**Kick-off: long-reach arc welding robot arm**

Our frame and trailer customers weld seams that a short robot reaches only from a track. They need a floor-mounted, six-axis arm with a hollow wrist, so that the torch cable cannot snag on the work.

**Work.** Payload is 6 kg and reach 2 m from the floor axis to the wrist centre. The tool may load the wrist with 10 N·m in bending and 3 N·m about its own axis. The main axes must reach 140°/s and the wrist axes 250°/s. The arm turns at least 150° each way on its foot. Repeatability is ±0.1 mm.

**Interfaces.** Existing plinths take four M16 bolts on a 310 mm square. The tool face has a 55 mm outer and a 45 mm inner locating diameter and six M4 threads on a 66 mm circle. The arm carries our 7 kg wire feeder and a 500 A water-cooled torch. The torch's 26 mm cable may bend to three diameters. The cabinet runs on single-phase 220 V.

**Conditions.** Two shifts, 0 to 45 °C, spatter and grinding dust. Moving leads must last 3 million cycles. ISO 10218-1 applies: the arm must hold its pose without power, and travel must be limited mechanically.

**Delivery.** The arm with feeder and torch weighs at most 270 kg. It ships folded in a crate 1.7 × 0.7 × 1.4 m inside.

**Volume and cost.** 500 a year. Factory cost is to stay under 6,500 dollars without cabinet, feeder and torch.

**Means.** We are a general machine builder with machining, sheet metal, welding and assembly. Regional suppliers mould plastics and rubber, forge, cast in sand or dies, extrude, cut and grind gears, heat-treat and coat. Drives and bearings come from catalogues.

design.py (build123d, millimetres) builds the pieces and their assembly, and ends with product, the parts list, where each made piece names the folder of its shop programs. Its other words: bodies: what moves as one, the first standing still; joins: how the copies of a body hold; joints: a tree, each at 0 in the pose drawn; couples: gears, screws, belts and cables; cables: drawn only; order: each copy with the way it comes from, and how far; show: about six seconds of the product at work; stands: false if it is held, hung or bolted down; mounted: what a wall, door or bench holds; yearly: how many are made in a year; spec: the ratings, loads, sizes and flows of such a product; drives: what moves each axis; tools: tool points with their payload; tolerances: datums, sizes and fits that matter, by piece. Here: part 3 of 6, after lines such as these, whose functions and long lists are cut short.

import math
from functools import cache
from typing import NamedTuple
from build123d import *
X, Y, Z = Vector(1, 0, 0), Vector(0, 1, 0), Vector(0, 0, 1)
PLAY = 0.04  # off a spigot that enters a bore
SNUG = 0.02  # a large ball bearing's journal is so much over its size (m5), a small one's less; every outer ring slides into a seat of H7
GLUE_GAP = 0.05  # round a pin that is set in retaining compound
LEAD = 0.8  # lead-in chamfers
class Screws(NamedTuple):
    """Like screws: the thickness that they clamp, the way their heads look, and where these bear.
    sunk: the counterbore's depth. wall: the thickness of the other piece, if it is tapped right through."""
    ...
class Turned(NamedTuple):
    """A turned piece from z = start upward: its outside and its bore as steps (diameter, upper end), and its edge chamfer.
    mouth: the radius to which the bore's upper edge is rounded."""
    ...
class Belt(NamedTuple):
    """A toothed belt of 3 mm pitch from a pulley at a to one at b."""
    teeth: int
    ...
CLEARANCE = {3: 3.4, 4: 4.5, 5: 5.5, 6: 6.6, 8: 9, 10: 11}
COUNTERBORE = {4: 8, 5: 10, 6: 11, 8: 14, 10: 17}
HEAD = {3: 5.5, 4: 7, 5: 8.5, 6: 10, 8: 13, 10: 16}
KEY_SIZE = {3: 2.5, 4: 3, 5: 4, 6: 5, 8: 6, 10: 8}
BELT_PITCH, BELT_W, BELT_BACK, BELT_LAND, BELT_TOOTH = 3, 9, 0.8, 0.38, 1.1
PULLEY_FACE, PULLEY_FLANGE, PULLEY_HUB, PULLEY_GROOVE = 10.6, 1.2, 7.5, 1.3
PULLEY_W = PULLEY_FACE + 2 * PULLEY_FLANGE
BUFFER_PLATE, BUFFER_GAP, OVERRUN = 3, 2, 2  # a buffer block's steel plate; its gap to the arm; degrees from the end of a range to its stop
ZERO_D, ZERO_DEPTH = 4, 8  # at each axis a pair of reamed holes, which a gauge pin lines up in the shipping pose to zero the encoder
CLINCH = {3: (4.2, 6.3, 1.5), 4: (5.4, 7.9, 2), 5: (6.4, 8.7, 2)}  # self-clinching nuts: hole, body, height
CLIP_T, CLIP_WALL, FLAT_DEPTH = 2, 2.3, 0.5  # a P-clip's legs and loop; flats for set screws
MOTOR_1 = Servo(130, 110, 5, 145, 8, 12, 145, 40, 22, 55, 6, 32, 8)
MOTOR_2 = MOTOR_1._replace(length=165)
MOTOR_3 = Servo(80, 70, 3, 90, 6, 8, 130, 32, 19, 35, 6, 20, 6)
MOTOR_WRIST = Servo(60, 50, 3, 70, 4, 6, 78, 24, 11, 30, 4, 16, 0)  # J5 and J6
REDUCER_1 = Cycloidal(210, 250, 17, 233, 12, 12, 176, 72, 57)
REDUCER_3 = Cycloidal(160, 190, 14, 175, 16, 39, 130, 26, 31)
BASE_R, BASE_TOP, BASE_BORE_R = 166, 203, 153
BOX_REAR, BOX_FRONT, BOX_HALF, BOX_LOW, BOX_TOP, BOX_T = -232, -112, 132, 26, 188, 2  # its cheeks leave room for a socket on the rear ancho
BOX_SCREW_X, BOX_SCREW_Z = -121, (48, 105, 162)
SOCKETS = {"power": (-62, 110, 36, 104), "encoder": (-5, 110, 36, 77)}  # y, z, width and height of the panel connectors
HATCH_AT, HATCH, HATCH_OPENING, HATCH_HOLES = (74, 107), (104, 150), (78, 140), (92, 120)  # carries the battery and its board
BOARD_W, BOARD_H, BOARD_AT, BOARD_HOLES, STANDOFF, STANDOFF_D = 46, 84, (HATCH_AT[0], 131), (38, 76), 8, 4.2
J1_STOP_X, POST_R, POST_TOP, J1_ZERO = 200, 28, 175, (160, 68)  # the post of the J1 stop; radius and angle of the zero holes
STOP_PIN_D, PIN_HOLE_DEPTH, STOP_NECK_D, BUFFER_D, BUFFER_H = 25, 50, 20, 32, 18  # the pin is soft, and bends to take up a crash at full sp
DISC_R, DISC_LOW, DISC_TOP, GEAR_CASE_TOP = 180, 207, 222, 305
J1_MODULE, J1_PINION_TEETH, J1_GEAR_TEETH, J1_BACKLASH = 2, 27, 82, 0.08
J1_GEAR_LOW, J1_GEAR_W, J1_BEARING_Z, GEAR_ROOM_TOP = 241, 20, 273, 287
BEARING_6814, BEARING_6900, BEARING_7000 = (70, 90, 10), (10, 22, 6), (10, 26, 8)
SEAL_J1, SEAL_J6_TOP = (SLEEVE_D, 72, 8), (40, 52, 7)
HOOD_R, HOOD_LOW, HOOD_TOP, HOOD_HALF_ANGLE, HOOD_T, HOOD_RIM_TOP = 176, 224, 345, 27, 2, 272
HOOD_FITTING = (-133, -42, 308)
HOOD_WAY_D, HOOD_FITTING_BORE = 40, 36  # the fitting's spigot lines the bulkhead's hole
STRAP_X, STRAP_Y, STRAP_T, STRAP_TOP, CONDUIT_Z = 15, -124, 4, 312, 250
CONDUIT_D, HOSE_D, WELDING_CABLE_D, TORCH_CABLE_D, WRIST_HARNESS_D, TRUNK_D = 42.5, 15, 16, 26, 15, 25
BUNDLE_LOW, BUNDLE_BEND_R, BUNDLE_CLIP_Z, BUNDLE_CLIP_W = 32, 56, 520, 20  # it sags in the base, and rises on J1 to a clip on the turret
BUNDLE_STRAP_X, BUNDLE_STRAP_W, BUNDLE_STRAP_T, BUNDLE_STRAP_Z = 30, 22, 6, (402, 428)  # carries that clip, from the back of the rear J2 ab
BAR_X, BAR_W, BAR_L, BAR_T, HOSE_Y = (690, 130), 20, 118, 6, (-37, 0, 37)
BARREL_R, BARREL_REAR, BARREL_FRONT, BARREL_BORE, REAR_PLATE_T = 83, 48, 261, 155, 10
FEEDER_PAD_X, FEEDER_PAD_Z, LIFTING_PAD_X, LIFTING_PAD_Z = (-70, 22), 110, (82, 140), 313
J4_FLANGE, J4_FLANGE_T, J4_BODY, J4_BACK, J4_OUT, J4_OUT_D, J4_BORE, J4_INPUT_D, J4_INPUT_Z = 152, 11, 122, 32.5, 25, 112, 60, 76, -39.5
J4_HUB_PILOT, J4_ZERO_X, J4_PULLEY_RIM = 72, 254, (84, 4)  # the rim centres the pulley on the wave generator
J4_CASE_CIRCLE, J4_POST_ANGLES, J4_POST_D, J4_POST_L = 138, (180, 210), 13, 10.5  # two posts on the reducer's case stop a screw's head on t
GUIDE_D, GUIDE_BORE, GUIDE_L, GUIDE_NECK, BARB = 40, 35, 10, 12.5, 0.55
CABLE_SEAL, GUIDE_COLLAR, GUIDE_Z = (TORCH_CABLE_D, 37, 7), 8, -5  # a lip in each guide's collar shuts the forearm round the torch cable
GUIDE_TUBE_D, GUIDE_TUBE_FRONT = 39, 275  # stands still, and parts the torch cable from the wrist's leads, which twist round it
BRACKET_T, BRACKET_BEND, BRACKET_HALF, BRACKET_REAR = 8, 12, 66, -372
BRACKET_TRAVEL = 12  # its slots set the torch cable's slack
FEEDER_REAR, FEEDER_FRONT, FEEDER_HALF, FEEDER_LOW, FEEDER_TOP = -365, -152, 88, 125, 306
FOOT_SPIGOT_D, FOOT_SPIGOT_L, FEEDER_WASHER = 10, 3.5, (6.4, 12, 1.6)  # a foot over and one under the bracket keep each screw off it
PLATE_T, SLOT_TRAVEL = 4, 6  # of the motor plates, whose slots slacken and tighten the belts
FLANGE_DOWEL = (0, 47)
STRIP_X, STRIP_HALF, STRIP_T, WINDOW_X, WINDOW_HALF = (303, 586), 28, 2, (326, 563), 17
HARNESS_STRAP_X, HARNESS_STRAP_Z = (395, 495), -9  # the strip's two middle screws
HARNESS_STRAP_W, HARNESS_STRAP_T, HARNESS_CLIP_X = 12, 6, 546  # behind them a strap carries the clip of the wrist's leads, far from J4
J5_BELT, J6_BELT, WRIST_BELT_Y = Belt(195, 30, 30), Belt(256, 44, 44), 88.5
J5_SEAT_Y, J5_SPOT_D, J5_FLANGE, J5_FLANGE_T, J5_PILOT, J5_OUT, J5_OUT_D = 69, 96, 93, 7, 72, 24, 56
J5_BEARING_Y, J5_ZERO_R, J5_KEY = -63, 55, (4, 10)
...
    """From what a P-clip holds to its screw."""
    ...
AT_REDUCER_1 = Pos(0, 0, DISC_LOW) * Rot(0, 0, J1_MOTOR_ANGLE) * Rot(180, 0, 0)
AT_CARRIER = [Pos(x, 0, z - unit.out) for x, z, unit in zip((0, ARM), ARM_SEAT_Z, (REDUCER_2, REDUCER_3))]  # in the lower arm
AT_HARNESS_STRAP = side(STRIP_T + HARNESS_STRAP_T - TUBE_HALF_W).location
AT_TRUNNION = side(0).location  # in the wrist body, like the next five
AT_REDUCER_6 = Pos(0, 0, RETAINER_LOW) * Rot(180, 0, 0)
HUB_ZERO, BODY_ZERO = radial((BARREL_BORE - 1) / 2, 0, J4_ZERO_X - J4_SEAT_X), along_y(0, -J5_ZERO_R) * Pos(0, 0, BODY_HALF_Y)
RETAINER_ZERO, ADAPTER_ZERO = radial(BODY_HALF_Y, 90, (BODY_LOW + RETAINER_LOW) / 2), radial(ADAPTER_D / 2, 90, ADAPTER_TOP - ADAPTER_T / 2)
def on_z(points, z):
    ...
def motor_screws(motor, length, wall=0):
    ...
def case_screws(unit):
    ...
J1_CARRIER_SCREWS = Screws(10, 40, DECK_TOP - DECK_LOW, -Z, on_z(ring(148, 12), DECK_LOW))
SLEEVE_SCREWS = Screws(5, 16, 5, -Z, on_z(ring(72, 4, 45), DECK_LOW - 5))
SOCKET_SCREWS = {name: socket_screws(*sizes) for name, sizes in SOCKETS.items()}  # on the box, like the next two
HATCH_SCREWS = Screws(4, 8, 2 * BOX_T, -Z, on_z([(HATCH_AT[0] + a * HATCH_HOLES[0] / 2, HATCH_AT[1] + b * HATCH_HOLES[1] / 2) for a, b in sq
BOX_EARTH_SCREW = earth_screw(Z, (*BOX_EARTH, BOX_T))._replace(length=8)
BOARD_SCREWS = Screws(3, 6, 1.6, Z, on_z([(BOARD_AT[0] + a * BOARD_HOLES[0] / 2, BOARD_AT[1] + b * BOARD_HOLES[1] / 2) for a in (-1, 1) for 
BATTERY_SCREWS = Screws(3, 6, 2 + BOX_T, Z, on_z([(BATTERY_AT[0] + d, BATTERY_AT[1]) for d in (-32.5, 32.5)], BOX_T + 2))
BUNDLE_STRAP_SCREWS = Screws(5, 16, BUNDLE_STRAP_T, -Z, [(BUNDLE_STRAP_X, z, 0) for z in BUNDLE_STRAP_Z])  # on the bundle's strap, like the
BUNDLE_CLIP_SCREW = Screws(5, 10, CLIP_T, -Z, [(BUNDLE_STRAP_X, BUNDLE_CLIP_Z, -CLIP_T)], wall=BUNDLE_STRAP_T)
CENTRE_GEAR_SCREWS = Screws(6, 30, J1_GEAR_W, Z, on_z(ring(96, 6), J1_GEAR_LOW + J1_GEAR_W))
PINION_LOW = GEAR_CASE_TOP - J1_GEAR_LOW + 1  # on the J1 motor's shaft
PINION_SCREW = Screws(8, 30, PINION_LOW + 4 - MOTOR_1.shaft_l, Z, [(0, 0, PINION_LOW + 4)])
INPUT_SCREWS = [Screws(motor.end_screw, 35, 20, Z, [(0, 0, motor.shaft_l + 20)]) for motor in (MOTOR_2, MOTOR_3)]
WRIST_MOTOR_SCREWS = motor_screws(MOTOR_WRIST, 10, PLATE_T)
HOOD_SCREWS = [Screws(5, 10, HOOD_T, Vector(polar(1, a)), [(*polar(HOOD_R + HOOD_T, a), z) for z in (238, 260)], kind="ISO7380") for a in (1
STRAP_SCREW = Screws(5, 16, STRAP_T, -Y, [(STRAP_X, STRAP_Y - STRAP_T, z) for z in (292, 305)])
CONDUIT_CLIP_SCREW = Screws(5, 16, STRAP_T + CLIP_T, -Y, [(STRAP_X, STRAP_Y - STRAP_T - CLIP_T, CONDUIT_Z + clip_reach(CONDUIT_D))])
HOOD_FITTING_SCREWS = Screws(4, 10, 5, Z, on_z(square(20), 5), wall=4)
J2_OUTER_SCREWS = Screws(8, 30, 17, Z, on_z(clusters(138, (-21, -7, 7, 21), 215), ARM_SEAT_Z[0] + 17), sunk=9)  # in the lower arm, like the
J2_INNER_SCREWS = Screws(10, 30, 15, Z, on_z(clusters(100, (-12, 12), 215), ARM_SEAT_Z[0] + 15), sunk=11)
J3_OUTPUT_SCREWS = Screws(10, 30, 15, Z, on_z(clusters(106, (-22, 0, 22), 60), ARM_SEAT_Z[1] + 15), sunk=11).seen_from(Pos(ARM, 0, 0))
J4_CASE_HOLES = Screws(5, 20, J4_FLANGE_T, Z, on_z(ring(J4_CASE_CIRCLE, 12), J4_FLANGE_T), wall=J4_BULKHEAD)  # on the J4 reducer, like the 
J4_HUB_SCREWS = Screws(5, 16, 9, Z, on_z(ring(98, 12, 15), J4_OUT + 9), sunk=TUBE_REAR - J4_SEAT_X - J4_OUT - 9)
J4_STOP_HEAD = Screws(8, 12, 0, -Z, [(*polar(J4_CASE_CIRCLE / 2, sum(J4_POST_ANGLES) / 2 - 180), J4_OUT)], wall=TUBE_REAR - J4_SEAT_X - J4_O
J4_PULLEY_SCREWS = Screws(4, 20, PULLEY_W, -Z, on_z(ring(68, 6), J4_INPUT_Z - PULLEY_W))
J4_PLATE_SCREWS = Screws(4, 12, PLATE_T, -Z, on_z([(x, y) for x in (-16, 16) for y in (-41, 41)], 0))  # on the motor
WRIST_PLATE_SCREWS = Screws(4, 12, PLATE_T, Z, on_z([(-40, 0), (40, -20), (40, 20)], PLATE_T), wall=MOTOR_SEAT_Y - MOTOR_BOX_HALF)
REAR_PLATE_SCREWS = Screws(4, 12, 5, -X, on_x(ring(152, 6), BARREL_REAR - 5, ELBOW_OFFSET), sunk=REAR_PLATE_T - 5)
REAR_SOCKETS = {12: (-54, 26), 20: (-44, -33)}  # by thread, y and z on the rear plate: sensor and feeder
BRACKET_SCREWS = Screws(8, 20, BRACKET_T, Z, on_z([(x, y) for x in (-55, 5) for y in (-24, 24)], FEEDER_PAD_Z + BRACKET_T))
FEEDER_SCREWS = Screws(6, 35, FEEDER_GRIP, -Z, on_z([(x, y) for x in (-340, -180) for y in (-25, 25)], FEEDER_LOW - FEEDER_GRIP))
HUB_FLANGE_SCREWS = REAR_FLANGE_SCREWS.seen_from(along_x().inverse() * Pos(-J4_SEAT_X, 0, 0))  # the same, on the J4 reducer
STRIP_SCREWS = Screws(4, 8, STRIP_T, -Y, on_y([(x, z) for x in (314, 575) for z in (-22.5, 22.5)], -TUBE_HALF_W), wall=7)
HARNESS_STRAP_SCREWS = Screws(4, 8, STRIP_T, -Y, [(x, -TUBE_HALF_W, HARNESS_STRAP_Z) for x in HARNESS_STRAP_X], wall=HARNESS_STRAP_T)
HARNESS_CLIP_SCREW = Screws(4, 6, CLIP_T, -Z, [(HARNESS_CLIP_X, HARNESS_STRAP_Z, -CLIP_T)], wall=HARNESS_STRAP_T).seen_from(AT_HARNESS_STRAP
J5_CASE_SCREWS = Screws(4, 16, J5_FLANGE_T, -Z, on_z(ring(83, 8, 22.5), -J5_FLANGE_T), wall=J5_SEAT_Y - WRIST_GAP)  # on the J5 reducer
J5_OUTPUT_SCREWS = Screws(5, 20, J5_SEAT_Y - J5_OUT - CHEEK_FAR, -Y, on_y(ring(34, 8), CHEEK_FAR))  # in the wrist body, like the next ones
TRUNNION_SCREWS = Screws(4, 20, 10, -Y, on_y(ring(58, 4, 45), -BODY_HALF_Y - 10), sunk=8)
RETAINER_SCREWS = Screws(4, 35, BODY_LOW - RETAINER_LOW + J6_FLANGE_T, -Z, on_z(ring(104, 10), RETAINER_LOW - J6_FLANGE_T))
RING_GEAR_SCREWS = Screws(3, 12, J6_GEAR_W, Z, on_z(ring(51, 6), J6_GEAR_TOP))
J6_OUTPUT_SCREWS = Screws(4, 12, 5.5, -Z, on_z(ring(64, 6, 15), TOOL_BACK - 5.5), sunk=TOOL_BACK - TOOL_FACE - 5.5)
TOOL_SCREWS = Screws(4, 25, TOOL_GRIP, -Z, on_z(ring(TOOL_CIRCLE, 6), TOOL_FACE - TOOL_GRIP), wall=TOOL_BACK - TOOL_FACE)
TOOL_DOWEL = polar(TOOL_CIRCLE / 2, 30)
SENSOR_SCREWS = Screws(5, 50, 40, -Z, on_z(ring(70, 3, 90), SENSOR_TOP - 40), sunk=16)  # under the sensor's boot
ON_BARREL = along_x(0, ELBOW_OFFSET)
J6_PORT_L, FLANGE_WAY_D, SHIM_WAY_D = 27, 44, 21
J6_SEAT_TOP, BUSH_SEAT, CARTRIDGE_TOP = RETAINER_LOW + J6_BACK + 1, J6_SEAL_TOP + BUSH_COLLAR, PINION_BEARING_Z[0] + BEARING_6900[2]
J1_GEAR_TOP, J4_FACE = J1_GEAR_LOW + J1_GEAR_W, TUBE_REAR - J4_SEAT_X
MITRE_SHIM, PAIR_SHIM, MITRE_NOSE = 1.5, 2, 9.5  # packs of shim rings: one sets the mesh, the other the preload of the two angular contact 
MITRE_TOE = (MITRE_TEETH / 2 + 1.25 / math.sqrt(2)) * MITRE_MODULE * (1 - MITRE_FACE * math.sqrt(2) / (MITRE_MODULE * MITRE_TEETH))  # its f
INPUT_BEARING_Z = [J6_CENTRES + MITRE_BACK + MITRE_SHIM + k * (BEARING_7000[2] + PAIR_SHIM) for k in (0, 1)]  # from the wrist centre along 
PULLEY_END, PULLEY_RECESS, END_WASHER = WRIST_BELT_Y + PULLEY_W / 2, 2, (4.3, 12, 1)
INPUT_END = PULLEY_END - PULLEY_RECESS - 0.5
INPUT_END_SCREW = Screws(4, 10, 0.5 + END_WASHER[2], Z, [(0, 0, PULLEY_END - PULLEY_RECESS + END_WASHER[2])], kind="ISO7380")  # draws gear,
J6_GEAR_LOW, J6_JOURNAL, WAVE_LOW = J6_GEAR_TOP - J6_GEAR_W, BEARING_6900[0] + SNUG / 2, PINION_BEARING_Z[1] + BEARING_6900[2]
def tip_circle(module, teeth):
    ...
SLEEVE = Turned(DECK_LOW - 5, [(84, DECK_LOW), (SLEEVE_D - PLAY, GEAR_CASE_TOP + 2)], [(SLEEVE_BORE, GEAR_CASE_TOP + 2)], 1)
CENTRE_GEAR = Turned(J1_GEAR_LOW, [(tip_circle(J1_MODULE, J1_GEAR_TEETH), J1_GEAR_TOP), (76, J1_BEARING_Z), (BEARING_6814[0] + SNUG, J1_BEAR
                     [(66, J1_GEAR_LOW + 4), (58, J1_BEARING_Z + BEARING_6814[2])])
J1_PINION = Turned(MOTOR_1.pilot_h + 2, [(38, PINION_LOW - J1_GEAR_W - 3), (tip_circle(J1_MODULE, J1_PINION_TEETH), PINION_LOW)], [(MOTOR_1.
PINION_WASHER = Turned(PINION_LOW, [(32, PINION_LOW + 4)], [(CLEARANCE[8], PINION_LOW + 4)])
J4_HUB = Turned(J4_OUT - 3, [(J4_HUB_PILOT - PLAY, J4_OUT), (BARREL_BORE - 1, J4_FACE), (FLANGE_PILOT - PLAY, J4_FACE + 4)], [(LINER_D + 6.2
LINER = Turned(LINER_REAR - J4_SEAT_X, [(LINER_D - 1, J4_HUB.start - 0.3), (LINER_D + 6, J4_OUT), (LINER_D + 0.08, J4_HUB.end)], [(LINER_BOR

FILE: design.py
J4_POST = Turned(0, [(J4_POST_D, J4_POST_L)], [(CLEARANCE[5], J4_POST_L)])
J6_POST = Turned(0, [(J6_POST_D, J6_POST_L)], [(CLEARANCE[4], J6_POST_FLOOR), (COUNTERBORE[4], J6_POST_L)], 0.3)
GUIDE_BUSH = Turned(-GUIDE_NECK - 2.5, [(GUIDE_D + 2 * BARB, 0), (GUIDE_D + 3, GUIDE_COLLAR)], [(GUIDE_BORE, GUIDE_COLLAR - CABLE_SEAL[2]), (CABLE_SEAL[1], GUIDE_COLLAR)], LEAD)
GUIDE_TUBE_END = BARREL_REAR - REAR_PLATE_T - GUIDE_TUBE_FRONT
GUIDE_TUBE = Turned(GUIDE_TUBE_END, [(GUIDE_TUBE_D, GUIDE_BUSH.start), *GUIDE_BUSH.outside], GUIDE_BUSH.inside, LEAD)
GUIDE_SEAT_D, GUIDE_BOSS = GUIDE_D + 0.08, BARREL_REAR - REAR_PLATE_T + GUIDE_NECK - 0.3  # between its collar and its barb, which catches behind the rear plate's boss
REAR_PLATE = Turned(BARREL_REAR - REAR_PLATE_T, [(2 * BARREL_R, BARREL_REAR), (104, GUIDE_BOSS)], [(GUIDE_D, GUIDE_BOSS)], 0.2)
FOOT_H = FEEDER_LOW - FEEDER_PAD_Z - BRACKET_T
FEEDER_FOOT = Turned(-FOOT_SPIGOT_L, [(FOOT_SPIGOT_D, 0), (20, FOOT_H)], [(CLEARANCE[6], FOOT_H)], 0.3)
STOP_PIN_TOP = DISC_TOP - 1 - POST_TOP
STOP_PIN = Turned(1 - PIN_HOLE_DEPTH, [(STOP_PIN_D - GLUE_GAP, STOP_PIN_TOP - BUFFER_H), (STOP_NECK_D, STOP_PIN_TOP)], edge=1)
TRUNNION = Turned(BODY_HALF_Y - 2.5, [(CHEEK_BORE - PLAY, BODY_HALF_Y), (BEARING_6814[0] + SNUG, BEARING_6814[2] - J5_BEARING_Y), (76, BODY_HALF_Y + TRUNNION_SCREWS.grip + TRUNNION_SCREWS.sunk),
                                      (34, INPUT_BEARING_Z[1] + BEARING_7000[2] - 0.5)],
                  [(38, BODY_HALF_Y + 2), (BEARING_7000[1], INPUT_BEARING_Z[1] - PAIR_SHIM), (22.5, INPUT_BEARING_Z[1]), (BEARING_7000[1], INPUT_BEARING_Z[1] + BEARING_7000[2] - 0.5)])
INPUT_SHAFT = Turned(J6_CENTRES + MITRE_NOSE, [(14, J6_CENTRES + MITRE_TOE), (J6_JOURNAL, INPUT_END)], edge=0.4)
PINION_SHAFT = Turned(J6_GEAR_LOW - 1, [(tip_circle(J6_MODULE, J6_PINION_TEETH), J6_GEAR_TOP + 1), (SHIM_D, PINION_BEARING_Z[1]), (J6_JOURNAL, PINION_BEARING_Z[1] + BEARING_6900[2] + 1),
                                        (BEARING_6900[0] - 0.2, PINION_BEARING_Z[0] - 1), (J6_JOURNAL, CARTRIDGE_TOP), (BEARING_6900[0] - 0.01, -MITRE_NOSE)], edge=0.4)
CARTRIDGE = Turned(PINION_BEARING_Z[1], [(CARTRIDGE_D - 0.02, CARTRIDGE_TOP)], [(BEARING_6900[1], WAVE_LOW + WAVE_WASHER[2]), (SHIM_D + 1, PINION_BEARING_Z[0] - 1), (18, PINION_BEARING_Z[0]),
                                                                                (BEARING_6900[1], CARTRIDGE_TOP)], 0.3)  # the upper bearing alone locates the shaft
SHIM = Turned(0, [(SHIM_D, SHIM_L)], [(10.1, SHIM_L)], 0.3)
BEARING_SPACER = Turned(WAVE_LOW, [(SHIM_D, PINION_BEARING_Z[0])], [(10.1, PINION_BEARING_Z[0])], 0.3)  # between the inner rings
RING_GEAR = Turned(J6_GEAR_LOW, [(tip_circle(J6_MODULE, J6_GEAR_TEETH), J6_GEAR_TOP)], [(J6_INPUT_PILOT, J6_GEAR_TOP)], 0.4)
TOOL_FLANGE = Turned(TOOL_FACE - 4, [(TOOL_SPIGOT - 0.02, TOOL_FACE), (TOOL_D, TOOL_BACK), (J6_OUT_PILOT - 0.02, TOOL_BACK + 3), (SEAL_J6_TOP[0], J6_SEAL_TOP - 1)],
                     [(TOOL_RECESS, TOOL_FACE + 1), (TOOL_BORE, J6_SEAL_TOP - 1)], 0.6)
WRIST_BUSH = Turned(J6_SEAL_TOP, [(SEAL_J6_TOP[1] - 0.4, BUSH_SEAT), (FLANGE_WAY_D - 0.2, BODY_TOP + 0.5)], [(GUIDE_BORE, BODY_TOP + 0.5)], 0.4, 3.5)  # keeps the torch cable off the flange's rim; the seal shuts it in
INSULATING_BUSH = Turned(-SCREW_SLEEVE[1], [(SCREW_SLEEVE[0], 0), SCREW_COLLAR], [(TOOL_WASHER[0], SCREW_COLLAR[1])], 0.3)
INSULATOR = Turned(ADAPTER_TOP - 3, [(TOOL_SPIGOT - PLAY, ADAPTER_TOP), (TOOL_D, TOOL_FACE)], [(TOOL_RECESS, TOOL_FACE - 4.5), (TOOL_SPIGOT, TOOL_FACE)])
MITRE_KEY_Z = (MITRE_TOE + MITRE_BACK) / 2
INPUT_KEYS, PINION_KEYS = [J6_CENTRES + MITRE_KEY_Z, WRIST_BELT_Y - 1.2], [-MITRE_KEY_Z]  # their middles
DOWEL_HOLE = TOOL_DOWEL_D + GLUE_GAP
KEYWAY_TO = MOTOR_1.shaft / 2 + 2.8  # DIN 6885, 6 x 6


def tooth_gaps(module, teeth, low, high, backlash):
    """Each gear of a pair is cut thin by half of their backlash."""
    around = Face(Wire.make_circle(tip_circle(module, teeth) / 2 + 1)) - gear_outline(module, teeth, backlash / 2)
    return Pos(0, 0, low) * prism(around, Z * (high - low))


def flats(shaft, spans):
    r = shaft.outside[-1][0] / 2
    return [slab(r - FLAT_DEPTH, r + 1, -r, r, low, high) for low, high in spans]


def shaft_key_place(d, key, z):
    """On the floor of a keyway, opposite the set screw. key: width and length."""
    return Plane((0.6 * key[0] - d / 2, 0, z), x_dir=Z, z_dir=-X).location


def keyways(d, key, middles):
    with BuildSketch() as slot:
        SlotOverall(*key[::-1])
    return [shaft_key_place(d, key, z) * prism(slot.face(), Z * key[0]) for z in middles]


def plain_turned(piece):
    with BuildPart() as part:
        with BuildSketch(Plane.XZ):
            Polygon(*piece.profile, align=None)
        revolve(axis=Axis.Z)
    return part.part


def make_cable_sleeve():
    with BuildPart() as sleeve:
        add(plain_turned(SLEEVE))
        add(clearance_holes(SLEEVE_SCREWS), mode=Mode.SUBTRACT)
    return sleeve.part


def make_centre_gear():
    with BuildPart() as gear:
        add(plain_turned(CENTRE_GEAR))
        add(clearance_holes(CENTRE_GEAR_SCREWS), mode=Mode.SUBTRACT)
        add(tooth_gaps(J1_MODULE, J1_GEAR_TEETH, J1_GEAR_LOW - 1, J1_GEAR_TOP + 1, J1_BACKLASH), mode=Mode.SUBTRACT)
    return gear.part


def make_j1_pinion():
    with BuildPart() as pinion:
        add(plain_turned(J1_PINION))
        add(slab(0, KEYWAY_TO, -MOTOR_1.key / 2, MOTOR_1.key / 2, 0, PINION_LOW), mode=Mode.SUBTRACT)
        add(tooth_gaps(J1_MODULE, J1_PINION_TEETH, J1_PINION.outside[0][1] - 1, PINION_LOW + 1, J1_BACKLASH), mode=Mode.SUBTRACT)
    return pinion.part


def make_pinion_washer():
    return plain_turned(PINION_WASHER)


def make_j4_hub():
    with BuildPart() as hub:
        add(plain_turned(J4_HUB))
        add(clearance_holes(J4_HUB_SCREWS) + tapped_holes(HUB_FLANGE_SCREWS) + tapped_holes(J4_STOP_HEAD), mode=Mode.SUBTRACT)
        add([rod(6, J4_OUT, J4_FACE, Pos(FLANGE_DOWEL)), zero_hole(HUB_ZERO)], mode=Mode.SUBTRACT)
    return hub.part


def make_liner():
    return plain_turned(LINER)


def make_j4_stop_post():
    return plain_turned(J4_POST)


def make_j6_stop_post():
    return plain_turned(J6_POST)


def barbed(shape):
    with BuildPart() as bush:
        add(plain_turned(shape))
        add(rod(GUIDE_D + 2, -GUIDE_NECK, 0) - rod(GUIDE_SEAT_D, -GUIDE_NECK, 0), mode=Mode.SUBTRACT)
    return bush.part


def make_guide_bush():
    return barbed(GUIDE_BUSH)


def make_guide_tube():
    return barbed(GUIDE_TUBE)


def make_stop_pin():
    return plain_turned(STOP_PIN)


def make_rear_plate():
    with BuildPart() as plate:
        add(plain_turned(REAR_PLATE))
        add(clearance_holes(REAR_PLATE_SCREWS.seen_from(ON_BARREL.inverse())), mode=Mode.SUBTRACT)
        add([rod(d, REAR_PLATE.start, REAR_PLATE.end, Pos(p)) for d, p in REAR_SOCKETS.items()], mode=Mode.SUBTRACT)  # M12 x 1 and M20 x 1
    return plate.part


def make_feeder_foot():
    return plain_turned(FEEDER_FOOT)


def make_trunnion():
    with BuildPart() as trunnion:
        add(plain_turned(TRUNNION))
        add(clearance_holes(TRUNNION_SCREWS.seen_from(AT_TRUNNION.inverse())), mode=Mode.SUBTRACT)
    return trunnion.part


def make_input_shaft():
    with BuildPart() as shaft:
        add(plain_turned(INPUT_SHAFT))
        add(keyways(BEARING_7000[0], J6_KEY, INPUT_KEYS) + tapped_holes(INPUT_END_SCREW), mode=Mode.SUBTRACT)
    return shaft.part


def make_pinion_shaft():
    with BuildPart() as shaft:
        add(plain_turned(PINION_SHAFT))
        add(keyways(BEARING_6900[0], J6_KEY, PINION_KEYS), mode=Mode.SUBTRACT)
        add(tooth_gaps(J6_MODULE, J6_PINION_TEETH, PINION_SHAFT.start - 1, J6_GEAR_TOP + 1.5, J6_BACKLASH), mode=Mode.SUBTRACT)
    return shaft.part


def make_pinion_cartridge():
    with BuildPart() as cartridge:
        add(plain_turned(CARTRIDGE))
        add(slab(CARTRIDGE_FLAT, 15, -15, 15, LOCK_Z - CARTRIDGE_SLOT_W / 2, LOCK_Z + CARTRIDGE_SLOT_W / 2), mode=Mode.SUBTRACT)
    return cartridge.part


def make_wrist_bush():
    r = WRIST_BUSH.mouth
    with BuildPart() as bush:
        with BuildSketch(Plane.XZ):
            Polygon(*WRIST_BUSH.profile, align=None)
            with BuildLine():
                arc = CenterArc((GUIDE_BORE / 2 + r, WRIST_BUSH.end - r), r, 90, 90)
                Line(arc @ 1, arc @ 0)
            make_face()
        revolve(axis=Axis.Z)
    return bush.part


def make_insulating_bush():
    return plain_turned(INSULATING_BUSH)


def make_shim():
    return plain_turned(SHIM)


def make_bearing_spacer():
    return plain_turned(BEARING_SPACER)


def make_ring_gear():
    with BuildPart() as gear:
        add(plain_turned(RING_GEAR))
        add(clearance_holes(RING_GEAR_SCREWS), mode=Mode.SUBTRACT)
        add(tooth_gaps(J6_MODULE, J6_GEAR_TEETH, J6_GEAR_LOW - 1, J6_GEAR_TOP + 1, J6_BACKLASH), mode=Mode.SUBTRACT)
    return gear.part


def make_tool_flange():
    with BuildPart() as flange:
        add(plain_turned(TOOL_FLANGE))
        add(tapped_holes(TOOL_SCREWS) + clearance_holes(J6_OUTPUT_SCREWS) + [rod(DOWEL_HOLE, TOOL_FACE, TOOL_BACK, Pos(TOOL_DOWEL))], mode=Mode.SUBTRACT)
    return flange.part


def make_insulator():
    with BuildPart() as insulator:
        add(plain_turned(INSULATOR))
        add(slab(30, J6_LUG[0], -J6_LUG[1] / 2, J6_LUG[1] / 2, ADAPTER_TOP, ADAPTER_TOP + J6_LUG[2]))  # passes under the retainer's screw heads
        with Locations(*[(x, y, TOOL_FACE) for x, y, _ in TOOL_SCREWS.points]):
            Hole(ADAPTER_HOLE_D / 2, INSULATOR_T)
        add(rod(DOWEL_HOLE, ADAPTER_TOP, TOOL_FACE, Pos(TOOL_DOWEL)), mode=Mode.SUBTRACT)
    return insulator.part


# ---------------------------------------------------------------- milled pieces
RETAINER_OUTLINE, RETAINER_EDGE = box_corners(-BODY_HALF_X, BODY_HALF_X, -BODY_HALF_Y, BODY_HALF_Y, BODY_CORNER), 2
ADAPTER_OUTLINE = [(0, 0, ADAPTER_D / 2), (*polar(62, ADAPTER_LUG - 7), 6), (*polar(62, ADAPTER_LUG + 7), 6)]
ADAPTER_HOLE_D, ADAPTER_COUNTERBORE, LUG_HOLE = 6.6, 13, polar(59, ADAPTER_LUG)  # the first two take the insulating bushes
ADAPTER_FLANK = 7 + math.degrees(math.acos((ADAPTER_D / 2 - 6) / 62))  # from the lug to where its straight flank leaves the ring

LUG_FLANK = Plane((*polar(ADAPTER_D / 2, ADAPTER_LUG - ADAPTER_FLANK), SENSOR_TOP + ADAPTER_T / 2), x_dir=(*polar(1, ADAPTER_LUG - ADAPTER_FLANK + 90), 0), z_dir=(*polar(1, ADAPTER_LUG - ADAPTER_FLANK), 0)).location
LUG_SCREWS = Screws(3, 4, 0, Z, [(x, 0, 0) for x in (12, 30)]).seen_from(LUG_FLANK)  # for a wire brake's bracket


def slots(screws):
    """The slots, along x, by which a belt is tightened."""
    with BuildSketch() as sketch:
        with Locations(*[p[:2] for p in screws.points]):
            SlotCenterToCenter(SLOT_TRAVEL, CLEARANCE[screws.size])
    return sketch.sketch


def make_bearing_retainer():
    with BuildPart() as retainer:
        extrude(Pos(0, 0, RETAINER_LOW) * band(RETAINER_OUTLINE), amount=BODY_LOW - RETAINER_LOW, dir=Z)
        chamfer(retainer.edges().group_by(Axis.Z)[0], RETAINER_EDGE)
        add(seat(J6_BODY, RETAINER_LOW, BODY_LOW), mode=Mode.SUBTRACT)
        add([*clearance_holes(RETAINER_SCREWS), zero_hole(RETAINER_ZERO, ZERO_DEPTH - 2)], mode=Mode.SUBTRACT)
    return retainer.part


def make_torch_adapter():
    with BuildPart() as adapter:
        extrude(Pos(0, 0, SENSOR_TOP) * band(ADAPTER_OUTLINE), amount=ADAPTER_T, dir=Z)
        add([seat(SENSOR_SPIGOT, SENSOR_TOP, SENSOR_TOP + SENSOR_SPIGOT_L), seat(TOOL_SPIGOT, ADAPTER_TOP, INSULATOR.start - 0.5), rod(TOOL_RECESS, SENSOR_TOP, ADAPTER_TOP)], mode=Mode.SUBTRACT)
        for x, y, _ in TOOL_SCREWS.points:
            add([rod(ADAPTER_HOLE_D, SENSOR_TOP, ADAPTER_TOP, Pos(x, y)), rod(ADAPTER_COUNTERBORE, SENSOR_TOP, ADAPTER_TOP - ADAPTER_FLOOR, Pos(x, y))], mode=Mode.SUBTRACT)
        add([rod(d, SENSOR_TOP, ADAPTER_TOP, Pos(p)) for d, p in ((DOWEL_HOLE, TOOL_DOWEL), (6, LUG_HOLE))], mode=Mode.SUBTRACT)
        add(tapped_holes(SENSOR_SCREWS) + tapped_holes(LUG_SCREWS) + [zero_hole(ADAPTER_ZERO)], mode=Mode.SUBTRACT)
    return adapter.part


# ---------------------------------------------------------------- plates and sheet metal
def motor_plate(width, height, screws):
    with BuildPart() as plate:
        with BuildSketch():
            RectangleRounded(width, height, 6)
            Circle(MOTOR_WRIST.pilot / 2 + 0.15, mode=Mode.SUBTRACT)
            add(slots(screws), mode=Mode.SUBTRACT)
        extrude(amount=PLATE_T)
        add(tapped_holes(WRIST_MOTOR_SCREWS), mode=Mode.SUBTRACT)
    return plate.part


def make_j4_motor_plate():
    return motor_plate(64, 96, J4_PLATE_SCREWS)


def make_wrist_motor_plate():
    return motor_plate(96, 64, WRIST_PLATE_SCREWS)


def make_forearm_strip():
    with BuildPart() as strip:
        with BuildSketch():
            add(band(box_corners(STRIP_X[0] + 1, STRIP_X[1] - 1, -STRIP_HALF, STRIP_HALF, 3)))
            with Locations(*[(x, z) for x, _, z in STRIP_SCREWS.points + HARNESS_STRAP_SCREWS.points]):
                Circle(CLEARANCE[4] / 2, mode=Mode.SUBTRACT)
        extrude(amount=STRIP_T)
    return strip.part


def make_harness_strap():
    half = HARNESS_STRAP_W / 2
    with BuildPart() as strap:
        with BuildSketch():
            add(band(box_corners(HARNESS_STRAP_X[0] - half, HARNESS_CLIP_X + half, HARNESS_STRAP_Z - half, HARNESS_STRAP_Z + half, 3)))
        extrude(amount=HARNESS_STRAP_T)
        for screws in (HARNESS_STRAP_SCREWS, HARNESS_CLIP_SCREW):
            add(tapped_holes(screws.seen_from(AT_HARNESS_STRAP.inverse())), mode=Mode.SUBTRACT)
    return strap.part


def make_conduit_strap():
    with BuildPart() as strap:
        with BuildSketch():
            add(band(box_corners(STRAP_X - 11, STRAP_X + 11, CONDUIT_Z - 8, STRAP_TOP, 4)))
            with Locations(*[(x, z) for x, _, z in STRAP_SCREW.points + CONDUIT_CLIP_SCREW.points]):
                Circle(CLEARANCE[5] / 2, mode=Mode.SUBTRACT)
        extrude(amount=STRAP_T)
    return strap.part


def make_bundle_strap():
    """It stands clear of the leads that twist, and its head backs the clip's loop."""
    rear, front = BUNDLE_STRAP_X - BUNDLE_STRAP_W / 2, BUNDLE_STRAP_X + BUNDLE_STRAP_W / 2
    low, chin, top, nose = BUNDLE_STRAP_Z[0] - 10, BUNDLE_CLIP_Z - BUNDLE_STRAP_W / 2, BUNDLE_CLIP_Z + BUNDLE_STRAP_W / 2, -6
    with BuildPart() as strap:
        with BuildSketch() as outline:
            Polygon((rear, low), (front, low), (front, top), (nose, top), (nose, chin), (rear, chin), align=None)
            fillet(outline.vertices(), 4)
        extrude(amount=BUNDLE_STRAP_T)
        add(clearance_holes(BUNDLE_STRAP_SCREWS) + tapped_holes(BUNDLE_CLIP_SCREW), mode=Mode.SUBTRACT)
    return strap.part


def make_hose_bar():
    low = HOSE_Y[0] - 18
    with BuildPart() as bar:
        with BuildSketch():
            add(band(box_corners(-BAR_W / 2, BAR_W / 2, low, low + BAR_L, 3)))
            with Locations(*[(0, y + clip_reach(HOSE_D)) for y in HOSE_Y]):
                Circle(CLEARANCE[5] / 2, mode=Mode.SUBTRACT)
        extrude(amount=BAR_T)
    return bar.part


def make_hood_wall():
    with BuildPart() as wall:
        with BuildSketch(Plane.XZ.rotated((0, 0, 180 - HOOD_HALF_ANGLE))):
            with Locations((HOOD_R, HOOD_LOW)):
                Rectangle(HOOD_T, HOOD_TOP - HOOD_LOW, align=Align.MIN)
        revolve(axis=Axis.Z, revolution_arc=2 * HOOD_HALF_ANGLE)
        for screws in HOOD_SCREWS:
            add([rod(CLEARANCE[5], 1, -HOOD_T - 1, at) for at in places(screws)], mode=Mode.SUBTRACT)
    return wall.part


def make_hood_top():
    left, right = [polar(HOOD_R + HOOD_T, 180 + a) for a in (-HOOD_HALF_ANGLE, HOOD_HALF_ANGLE)]
    with BuildPart() as top:
        with BuildSketch() as outline:
            with BuildLine():
                ThreePointArc(left, (-HOOD_R - HOOD_T, 0), right)
                Polyline(right, (-100, right[1]), (-75, -35), (-75, 20), (-120, 20), (-120, left[1]), left)
            make_face()
            fillet([v for v in outline.vertices() if v.X > -150], 4)
        extrude(amount=HOOD_T, dir=Z)
    return top.part


def make_hood_bulkhead():
    """Takes the conduit's fitting; its rear edge is welded to the wall, its upper edge to the top."""
    x, y, z = HOOD_FITTING
    with BuildPart() as plate:
        with BuildSketch():
            with Locations((-math.sqrt(HOOD_R ** 2 - y ** 2) - x, -28)):
                Rectangle(64, HOOD_TOP - z + 28, align=Align.MIN)
            Circle(HOOD_WAY_D / 2, mode=Mode.SUBTRACT)
        extrude(amount=-HOOD_FITTING_SCREWS.wall)
        add(tapped_holes(HOOD_FITTING_SCREWS), mode=Mode.SUBTRACT)
    return plate.part


def edge_frame(x, y, outward):
    return Pos(x, y, 0) * Rot(0, 0, outward - 90)


def box_sheet():
    """The connector box's back and its four folds, with y and z of the base as x and y."""
    half, low, high, depth = BOX_HALF - BOX_T, BOX_LOW + 2 * BOX_T, BOX_TOP - 2 * BOX_T, BOX_FRONT - BOX_REAR - 2 * BOX_T
    middle, start = (low + high) / 2, BOX_REAR + 2 * BOX_T
    with BuildSketch() as back:
        with Locations((0, middle)):
            Rectangle(2 * half, high - low)
        for y, z, width, height in SOCKETS.values():
            with Locations((y, z)):
                RectangleRounded(width, height, 2, mode=Mode.SUBTRACT)
        with Locations(HATCH_AT):
            RectangleRounded(*HATCH_OPENING, 4, mode=Mode.SUBTRACT)
    folds = []
    for s in (-1, 1):
        with BuildSketch() as cheek:
            Rectangle(high - low - 2, depth, align=(Align.CENTER, Align.MIN))
            fillet(cheek.vertices().group_by(Axis.Y)[-1], 4)
            with Locations(*[(s * (middle - z), BOX_SCREW_X - start) for z in BOX_SCREW_Z]):
                Circle(CLEARANCE[5] / 2, mode=Mode.SUBTRACT)
        folds.append((edge_frame(s * half, middle, 90 - 90 * s), high - low - 2, cheek.face()))
    for y, outward, length, r in ((high, 90, depth, BASE_R + 2.5), (low, -90, 44, BASE_R + 10)):
        with BuildSketch() as lid:
            Rectangle(2 * half - 2, length, align=(Align.CENTER, Align.MIN))
            with Locations((0, -start)):
                Circle(r, mode=Mode.SUBTRACT)
        folds.append((edge_frame(0, y, outward), 2 * half - 2, lid.face()))
    return back.face(), folds, BOX_T, BOX_T


BOX_SEATS = [(CLINCH[screws.size][0], p[:2]) for screws in (*SOCKET_SCREWS.values(), HATCH_SCREWS, BOX_EARTH_SCREW) for p in screws.points]  # of self-clinching nuts and standoffs
HATCH_SEATS = [(d, p[:2]) for d, screws in ((STANDOFF_D, BOARD_SCREWS), (CLINCH[3][0], BATTERY_SCREWS)) for p in screws.points]


def make_connector_box():
    with BuildPart() as box:
        add(folded(*box_sheet()))
        add([rod(d, 0, BOX_T, Pos(p)) for d, p in BOX_SEATS], mode=Mode.SUBTRACT)
    return box.part


def make_battery_hatch():
    with BuildPart() as hatch:
        with BuildSketch():
            with Locations(HATCH_AT):
                RectangleRounded(*HATCH, 4)
            with Locations(*[p[:2] for p in HATCH_SCREWS.points]):
                Circle(CLEARANCE[HATCH_SCREWS.size] / 2, mode=Mode.SUBTRACT)
        extrude(amount=BOX_T)
        add([rod(d, 0, BOX_T, Pos(p)) for d, p in HATCH_SEATS], mode=Mode.SUBTRACT)
    return hatch.part


def bracket_sheet():
    """The feeder bracket upside down: its shelf, and a gusset folded to each side."""
    half, front, length, folds = BRACKET_HALF - BRACKET_T - BRACKET_BEND, -106, 100, []
    with BuildSketch() as shelf:
        add(band(box_corners(BRACKET_REAR, FEEDER_PAD_X[1] + 3, -half, half, 8)))
        with Locations(*[p[:2] for p in BRACKET_SCREWS.points]):
            SlotCenterToCenter(BRACKET_TRAVEL, CLEARANCE[BRACKET_SCREWS.size], mode=Mode.SUBTRACT)
        with Locations(*[p[:2] for p in FEEDER_SCREWS.points]):
            Circle(FOOT_SPIGOT_D / 2 + 0.2, mode=Mode.SUBTRACT)
    for s in (-1, 1):
        with BuildSketch() as flange:
            Polygon(*[(s * x, y) for x, y in ((-length / 2, 0), (length / 2, 0), (length / 2, 50), (length / 2 - 50, 50), (-length / 2, 26))][::s], align=None)
            fillet([v for v in flange.vertices() if v.Y > 1], 8)
        folds.append((edge_frame(front - length / 2, s * half, 90 * s), length, flange.face()))
    return shelf.face(), folds, BRACKET_T, BRACKET_BEND


def make_feeder_bracket():
    return folded(*bracket_sheet())


def make_battery_board():
    with BuildPart() as board:
        with BuildSketch():
            Rectangle(BOARD_W, BOARD_H)
            with GridLocations(*BOARD_HOLES, 2, 2):
                Circle(1.6, mode=Mode.SUBTRACT)
        extrude(amount=BOARD_SCREWS.grip)
    return board.part


# ---------------------------------------------------------------- bought: fasteners, bearings and seals
def solid(*adds, less=()):
    with BuildPart() as part:
        add(adds)
        if less:
            add(less, mode=Mode.SUBTRACT)
    return part.part


def hexagon(across, low, high, at=Location()):
    return at * prism(Face(Wire.make_polygon(on_z(ring(across / math.cos(math.pi / 6), 6), low))), Z * (high - low))


def shank(d, length):
    tip = 0.12 * d
    return [(0, -length), (d / 2 - tip, -length), (d / 2, tip - length), (d / 2, 0)]


@cache
def make_screw(kind, size, length):
    r, h = (HEAD[size] / 2, size) if kind == "ISO4762" else (0.95 * size, 0.55 * size)
    head = [(r, 0.9 * h), (0.9 * r, h)] if kind == "ISO4762" else [(r, 0.15 * h), (0.9 * r, 0.4 * h), (0.4 * r, h)]
    socket = hexagon(KEY_SIZE[size] if kind == "ISO4762" else 0.6 * size, 0.45 * h, h)
    return solid(turned([*shank(size, length), (r, 0), *head, (0, h)]), less=[socket])


@cache
def make_set_screw(size, length, key):
    return solid(turned([*shank(size, length), (0, 0)]), less=[hexagon(key, -min(0.4 * length, size), 0)])


@cache
def make_dowel(d, length):
    return plain_turned(Turned(0, [(d, length)], edge=d / 10))


@cache
def make_ring(bore, outside, height, edge=0):
    return plain_turned(Turned(0, [(outside, height)], [(bore, height)], edge))


def make_wave_washer():
    """Three waves."""
    bore, outside, height = WAVE_WASHER
    with BuildPart() as washer:
        for k in range(6):
            loft([Rot(0, 0, 60 * k + a) * Plane.XZ.location * Pos((bore + outside) / 4, height / 2 + (height - WAVE_T) / 2 * math.cos(math.radians(3 * (60 * k + a)))) * Face.make_rect((outside - bore) / 2, WAVE_T)
                  for a in range(0, 61, 10)])
    return washer.part


@cache
def make_clinch_nut(size):
    hole, body, height = CLINCH[size]
    return solid(plain_turned(Turned(-0.9, [(hole, 0), (body, height)], [(size, height)], 0)))


CRIMP = Pos(4, 0, 0) * Rot(0, -20, 0) * Pos(-4, 0, 0)  # a ring terminal's barrel is bent up, out of its spot face


def make_ring_terminal():
    """The wire leaves along x."""
    barrel_at, tongue = CRIMP * along_x(0, 2.8), CRIMP * slab(4, 10.5, -2, 2, 0, 1)
    return solid(rod(9.5, 0, 1), tongue, rod(5.6, 8.3, 14.5, barrel_at), less=[rod(5.3, 0, 1), rod(3.6, 8.3, 14.5, barrel_at)])


@cache
def make_key(width, length):
    with BuildPart() as key:
        with BuildSketch():
            SlotOverall(length, width)
        extrude(amount=width)
    return key.part


@cache
def make_o_ring(bore, cord):
    with BuildPart() as o_ring:
        Torus((bore + cord) / 2, cord / 2)
    return o_ring.part


@cache
def make_shaft_seal(d, outside, w):
    """Type A; the lip looks toward +z."""
    r, h = d / 2, (outside - d) / 2
    case = [(r + a * h, b * w) for a, b in ((0.93, 0), (1, 0.1), (1, 0.9), (0.93, 1), (0.76, 1), (0.76, 0.28))]
    return solid(turned(case + [(r + a * w, b * w) for a, b in ((0.3, 0.28), (0.36, 0.85), (0.23, 0.95), (0, 0.72), (0.2, 0.28), (0.22, 0))]))


def make_end_cap():
    """A steel cup sheathed in rubber, open toward -z."""
    r = CHEEK_BORE / 2 + 0.15
    return solid(turned([(r - 2, 0), (r, 0), (r, END_CAP_W - 0.6), (r - 0.6, END_CAP_W), (0, END_CAP_W), (0, END_CAP_W - 1.5), (r - 2, END_CAP_W - 1.5)]))


@cache
def make_bearing_ring(sizes, outer):
    d, outside, width = sizes
    race = d + (outside - d) / 3
    return make_ring(race + 0.2, outside, width, 0.3) if outer else make_ring(d, race - 0.2, width, 0.3)


def raceway(r, z, h):
    return [(r, z - h), (r + h, z), (r, z + h)]


@cache
def make_raced_ring(sizes, outer):
    """A large bearing's ring; the row of balls is drawn with the inner one."""
    d, outside, width = sizes
    middle = (d + outside) / 4
    r, edge, c = (middle - 0.1, outside / 2, -0.6) if outer else (middle - 0.4, d / 2, 0.6)
    return solid(turned([(edge, abs(c)), (edge + c, 0), (r, 0), *raceway(r, width / 2, width / 4), (r, width), (edge + c, width), (edge, width - abs(c))]))


def make_buffer():
    return make_ring(STOP_NECK_D + GLUE_GAP, BUFFER_D, BUFFER_H, 1)


@cache
def make_buffer_plate(stop):
    return solid(prism(band(box_corners(-stop.width / 2, stop.width / 2, -stop.height / 2, stop.height / 2, 2)), Z * BUFFER_PLATE), less=[rod(CLEARANCE[5], 0, BUFFER_PLATE)])


@cache
def make_buffer_block(stop):
    """Bonded to its plate."""
    outline = box_corners(-stop.width / 2, stop.width / 2, -stop.height / 2, stop.height / 2, 4)
    return solid(drafted(outline, Plane.XY, BUFFER_PLATE, stop.buffer, 0, (0, 2)), less=[rod(COUNTERBORE[5], 0, stop.buffer)])


@cache
def make_p_clip(d, width=12, hole=5.3, reach=None):
    """Its legs on z = 0, the screw on the z axis, the bundle along y."""
    r, reach = d / 2 + CLIP_WALL, reach or clip_reach(d)
    at = along_y(-reach, r)
    legs = prism(band(box_corners(-reach, 6, -width / 2, width / 2, 3)), Z * CLIP_T)
    return solid(rod(2 * r, -width / 2 - 1, width / 2 + 1, at), legs, less=[rod(d, -width, width, at), rod(hole, 0, CLIP_T)])


# ---------------------------------------------------------------- bought: servomotors and reducers
def motor_sockets(motor):
    """The mouths of a motor's power and encoder plugs, looking along x."""
    return [Vector(motor.flange / 2 - 3, s * motor.flange / 7, -motor.length - motor.cap / 2) for s in (-1, 1)]


def key_place(motor):
    return Plane((motor.shaft / 2 - 0.6 * motor.key, 0, motor.shaft_l - 3 - motor.key_l / 2), x_dir=Z, z_dir=X).location


def motor_o_ring(motor):
    return motor.pilot + 3, 2


def rotor_room(motor, gap):
    r, core = motor.shaft / 2 + 3 + gap, motor.flange / 4 + gap
    return [(0, 12 - motor.length - gap), (core, 12 - motor.length - gap), (core, -motor.flange_t - 8 + gap), (r, -motor.flange_t - 8 + gap), (r, motor.pilot_h + 2)]


@cache
def make_motor_case(motor):
    half, end, (bore, cord) = motor.flange / 2, -motor.length, motor_o_ring(motor)
    with BuildPart() as case:
        with BuildSketch(Plane.XY.offset(-motor.flange_t)):
            RectangleRounded(motor.flange, motor.flange, motor.flange / 16)
        extrude(amount=motor.flange_t)
        with BuildSketch(Plane.XY.offset(end)):
            Rectangle(motor.flange, motor.flange)
            Rectangle(*[motor.circle - HEAD[motor.screw] - 3] * 2, rotation=45, mode=Mode.INTERSECT)
        extrude(amount=motor.length - motor.flange_t)
        add(turned([(0, end - motor.cap), (0.64 * half, end - motor.cap), (0.7 * half, end - motor.cap + 3), (0.7 * half, end), (0, end)]))  # encoder cap
        add([rod(motor.cap * 0.55, 0, mouth.X, along_x(mouth.Y, mouth.Z)) for mouth in motor_sockets(motor)])
        add(turned([(0, 0), (motor.pilot / 2 - 0.01, 0), (motor.pilot / 2 - 0.01, motor.pilot_h - 0.5), (motor.pilot / 2 - 0.5, motor.pilot_h), (0, motor.pilot_h)]))
        add([turned([*rotor_room(motor, 0.1), (0, motor.pilot_h + 2)]), *clearance_holes(motor_screws(motor, 0))], mode=Mode.SUBTRACT)
        if motor.end_screw:
            add(rod(bore + 2 * cord + 1.2, -1.6, 0) - rod(bore - 0.2, -1.6, 0), mode=Mode.SUBTRACT)
    return case.part


@cache
def make_motor_rotor(motor):
    r, top = motor.shaft / 2, motor.shaft_l
    shaft = turned([*rotor_room(motor, 0), (r, motor.pilot_h + 2), (r, top - 0.5), (r - 0.5, top), (0, top)])
    return solid(shaft, less=[key_place(motor) * make_key(motor.key, motor.key_l), *(tapped_holes(end_screw(motor)) if motor.end_screw else [])])


def end_screw(motor):
    return {MOTOR_1: PINION_SCREW, MOTOR_2: INPUT_SCREWS[0], MOTOR_3: INPUT_SCREWS[1]}[motor]


def case_profile(body, flange, flange_t, back, front, carrier, race):
    """A reducer's case round its main bearing, with an O-ring's groove in its pilot."""
    r, inner = (body - PLAY) / 2, carrier / 2 + 0.1
    groove = [(r, -7), (r - 2.4, -7), (r - 2.4, -3), (r, -3)]
    return [(inner, -back), (r - 1, -back), (r, 1 - back), *groove, (r, 0), (flange / 2, 0), (flange / 2, flange_t), (r - 2, flange_t), (r - 2, front), (inner, front), *raceway(inner, race, 3)[::-1]]


def carrier_profile(carrier, race, back, out, bore):
    r = (carrier - PLAY) / 2
    return [(bore / 2, -back), (r, -back), *raceway(r, race, 3), (r, out - 0.5), (r - 0.5, out), (bore / 2, out)]


def reducer_o_ring(body):
    return round(body - 5), 3


@cache
def make_cycloidal_case(unit):
    return solid(turned(case_profile(unit.body, unit.flange, unit.flange_t, unit.back, unit.out - 6, unit.carrier, unit.flange_t / 2)), less=clearance_holes(case_screws(unit)))


def carrier_screws(unit):
    """The screws that go into a reducer's output, in its own frame."""
    if unit == REDUCER_1:
        return [J1_CARRIER_SCREWS.seen_from(AT_REDUCER_1.inverse())]
    return [s.seen_from(AT_CARRIER[unit == REDUCER_3].inverse()) for s in ([J3_OUTPUT_SCREWS] if unit == REDUCER_3 else [J2_OUTER_SCREWS, J2_INNER_SCREWS])]


@cache
def make_cycloidal_carrier(unit):
    bore = unit.bore + 14 * (unit == REDUCER_1)
    return solid(turned(carrier_profile(unit.carrier, unit.flange_t / 2, unit.back, unit.out, bore)), less=[hole for s in carrier_screws(unit) for hole in tapped_holes(s)])


def make_j1_input():
    """The hollow input of the J1 reducer, on which the centre gear sits."""
    low, top = DISC_LOW - REDUCER_1.out + 10, J1_GEAR_LOW
    steps = [(REDUCER_1.bore + 13.8, DISC_LOW + REDUCER_1.back + 0.5), (112, top), (CENTRE_GEAR.inside[0][0] - PLAY, top + 3.5)]
    return solid(plain_turned(Turned(low, steps, [(REDUCER_1.bore, top + 3.5)])), less=tapped_holes(CENTRE_GEAR_SCREWS))


@cache
def make_input_gear(motor, unit):
    """Comes with the reducer, and sits on the motor's shaft."""
    screw = end_screw(motor)
    gear = Turned(motor.pilot_h + 2, [(unit.bore - 1, motor.shaft_l + screw.grip)], [(motor.shaft, motor.shaft_l + 1), (CLEARANCE[screw.size], motor.shaft_l + screw.grip)])
    return solid(plain_turned(gear), less=[slab(0, motor.shaft / 2 + 2.8, -motor.key / 2, motor.key / 2, 0, motor.shaft_l)])


def make_j4_case():
    return solid(turned(case_profile(J4_BODY, J4_FLANGE, J4_FLANGE_T, J4_BACK, J4_OUT - 5, J4_OUT_D, J4_FLANGE_T / 2)), less=clearance_holes(J4_CASE_HOLES))


def make_j4_output():
    return solid(turned(carrier_profile(J4_OUT_D, J4_FLANGE_T / 2, J4_BACK, J4_OUT, J4_BORE)), less=[rod(J4_INPUT_D + 0.2, -J4_BACK, 10), rod(J4_HUB_PILOT, J4_OUT - 3.5, J4_OUT), *tapped_holes(J4_HUB_SCREWS)])


def make_j4_input():
    return solid(plain_turned(Turned(J4_INPUT_Z, [(J4_INPUT_D - 0.02, 9.8)], [(J4_BORE, 9.8)])), less=tapped_holes(J4_PULLEY_SCREWS))


J5_OUTPUT_THREADS = J5_OUTPUT_SCREWS.seen_from(side(J5_SEAT_Y).location.inverse())

J5_SHAFT_D, J5_SHAFT_END, J5_KEY_Z = 12, PULLEY_END - J5_SEAT_Y, WRIST_BELT_Y - J5_SEAT_Y


def make_j5_case():
    r, inner = J5_PILOT / 2 - 0.01, J5_OUT_D / 2 + 0.1
    outline = [(J5_SHAFT_D / 2 + 2.1, -11), (25, -11), (25, -J5_FLANGE_T), (J5_FLANGE / 2, -J5_FLANGE_T), (J5_FLANGE / 2, 0), (r, 0), (r, 17.5), (r - 0.5, 18), (inner, 18),
               *raceway(inner, 11, 3)[::-1], (inner, -5), (J5_SHAFT_D / 2 + 2.1, -5)]
    return solid(turned(outline), less=clearance_holes(J5_CASE_SCREWS))


def make_j5_output():
    r = J5_OUT_D / 2 - 0.01
    return solid(turned([(0, 6), (20, 6), (20, -4.5), (r, -4.5), *raceway(r, 11, 3), (r, J5_OUT - 0.5), (r - 0.5, J5_OUT), (0, J5_OUT)]), less=tapped_holes(J5_OUTPUT_THREADS))


def make_j5_input():
    shaft = Turned(-5.8, [(39.8, 4.8), (J5_SHAFT_D + 4, J5_SHAFT_END - PULLEY_W), (J5_SHAFT_D, J5_SHAFT_END)])
    return solid(plain_turned(shaft), less=flats(shaft, [(J5_SHAFT_END - PULLEY_W + 1, J5_SHAFT_END)]) + keyways(J5_SHAFT_D, J5_KEY, [J5_KEY_Z]))


J6_OUTPUT_THREADS, J6_INPUT_LOW = J6_OUTPUT_SCREWS.seen_from(AT_REDUCER_6.inverse()), RETAINER_LOW - J6_RACE


def make_j6_case():
    return solid(turned(case_profile(J6_BODY, J6_FLANGE, J6_FLANGE_T, J6_BACK, J6_FLANGE_T + 1, J6_OUT_D, J6_RACE)), less=clearance_holes(RETAINER_SCREWS.seen_from(AT_REDUCER_6.inverse())))


def make_j6_output():
    rooms = [rod(J6_INPUT_D + 0.2, -J6_BACK, J6_RACE + 0.2), rod(J6_OUT_PILOT, J6_OUT - 3.5, J6_OUT)]
    return solid(turned(carrier_profile(J6_OUT_D, J6_RACE, J6_BACK, J6_OUT, J6_BORE)), less=rooms + tapped_holes(J6_OUTPUT_THREADS))


def make_j6_input():
    top = J6_GEAR_LOW + 3
    return solid(plain_turned(Turned(J6_INPUT_LOW, [(J6_INPUT_D, J6_GEAR_LOW), (J6_INPUT_PILOT - 0.02, top)], [(J6_BORE, top)], 0.3)), less=tapped_holes(RING_GEAR_SCREWS))


# ---------------------------------------------------------------- bought: belts, pulleys and mitre gears
class Pulley(NamedTuple):
    """A flanged pulley: its belt and the belt's place, its end (0 or 1), and the frame of its shaft, whose x looks at the set screw.
    seat: how far from the axis the set screw bears. hub: the side of its hub along z, 0 for none.
    bare: the side that has no flange, from which the belt slides onto a driven pulley."""
    belt: Belt
    belt_at: Location
    end: int
    shaft_at: Location
    bore: float
    seat: float
    hub: int = 0
    key: float = 0
    bare: int = 0

    @property
    def teeth(self):
        return self.belt[1 + self.end]

    @property
    def at(self):
        return self.shaft_at * Pos(0, 0, spot(self.shaft_at.inverse(), self.belt_at.position).Z)

    @property
    def screw_at(self):
        return Plane((self.seat, 0, self.hub * (PULLEY_W + PULLEY_HUB) / 2), z_dir=X).location

    @property
    def screw_l(self):
        return min(6, math.floor(self.belt.radii[self.end] - BELT_LAND - PULLEY_GROOVE - self.seat))


def on_belt(belt, s, h=0):
    """The point that lies s along the loop from the top of the first pulley, and h outside the pitch line."""
    (ra, rb), c = belt.radii, belt.centres
    lean = math.asin((ra - rb) / c)
    run, wrap = c * math.cos(lean), rb * (math.pi - 2 * lean)
    if s < run:
        centre, r, angle, along = 0, ra, math.pi / 2 - lean, s
    elif s < run + wrap:
        centre, r, angle, along = c, rb, math.pi / 2 - lean - (s - run) / rb, 0
    elif s < 2 * run + wrap:
        centre, r, angle, along = c, rb, lean - math.pi / 2, s - run - wrap
    else:
        centre, r, angle, along = 0, ra, lean - math.pi / 2 - (s - 2 * run - wrap) / ra, 0
    return Vector(centre + (r + h) * math.cos(angle) + along * math.sin(angle), (r + h) * math.sin(angle) - along * math.cos(angle))


def make_belt(belt):
    (ra, rb), tooth = belt.radii, [(-1, 0), (-0.45, BELT_TOOTH), (0.45, BELT_TOOTH), (1, 0)]
    inside = [on_belt(belt, (k + 0.5) * BELT_PITCH + u, -BELT_LAND - depth) for k in range(belt.teeth) for u, depth in tooth]
    back = band([(0, 0, ra + BELT_BACK), (belt.centres, 0, rb + BELT_BACK)]).outer_wire()
    with BuildPart() as loop:
        extrude(Face(back, [Wire.make_polygon(inside)]), amount=BELT_W / 2, both=True)
    return loop.part
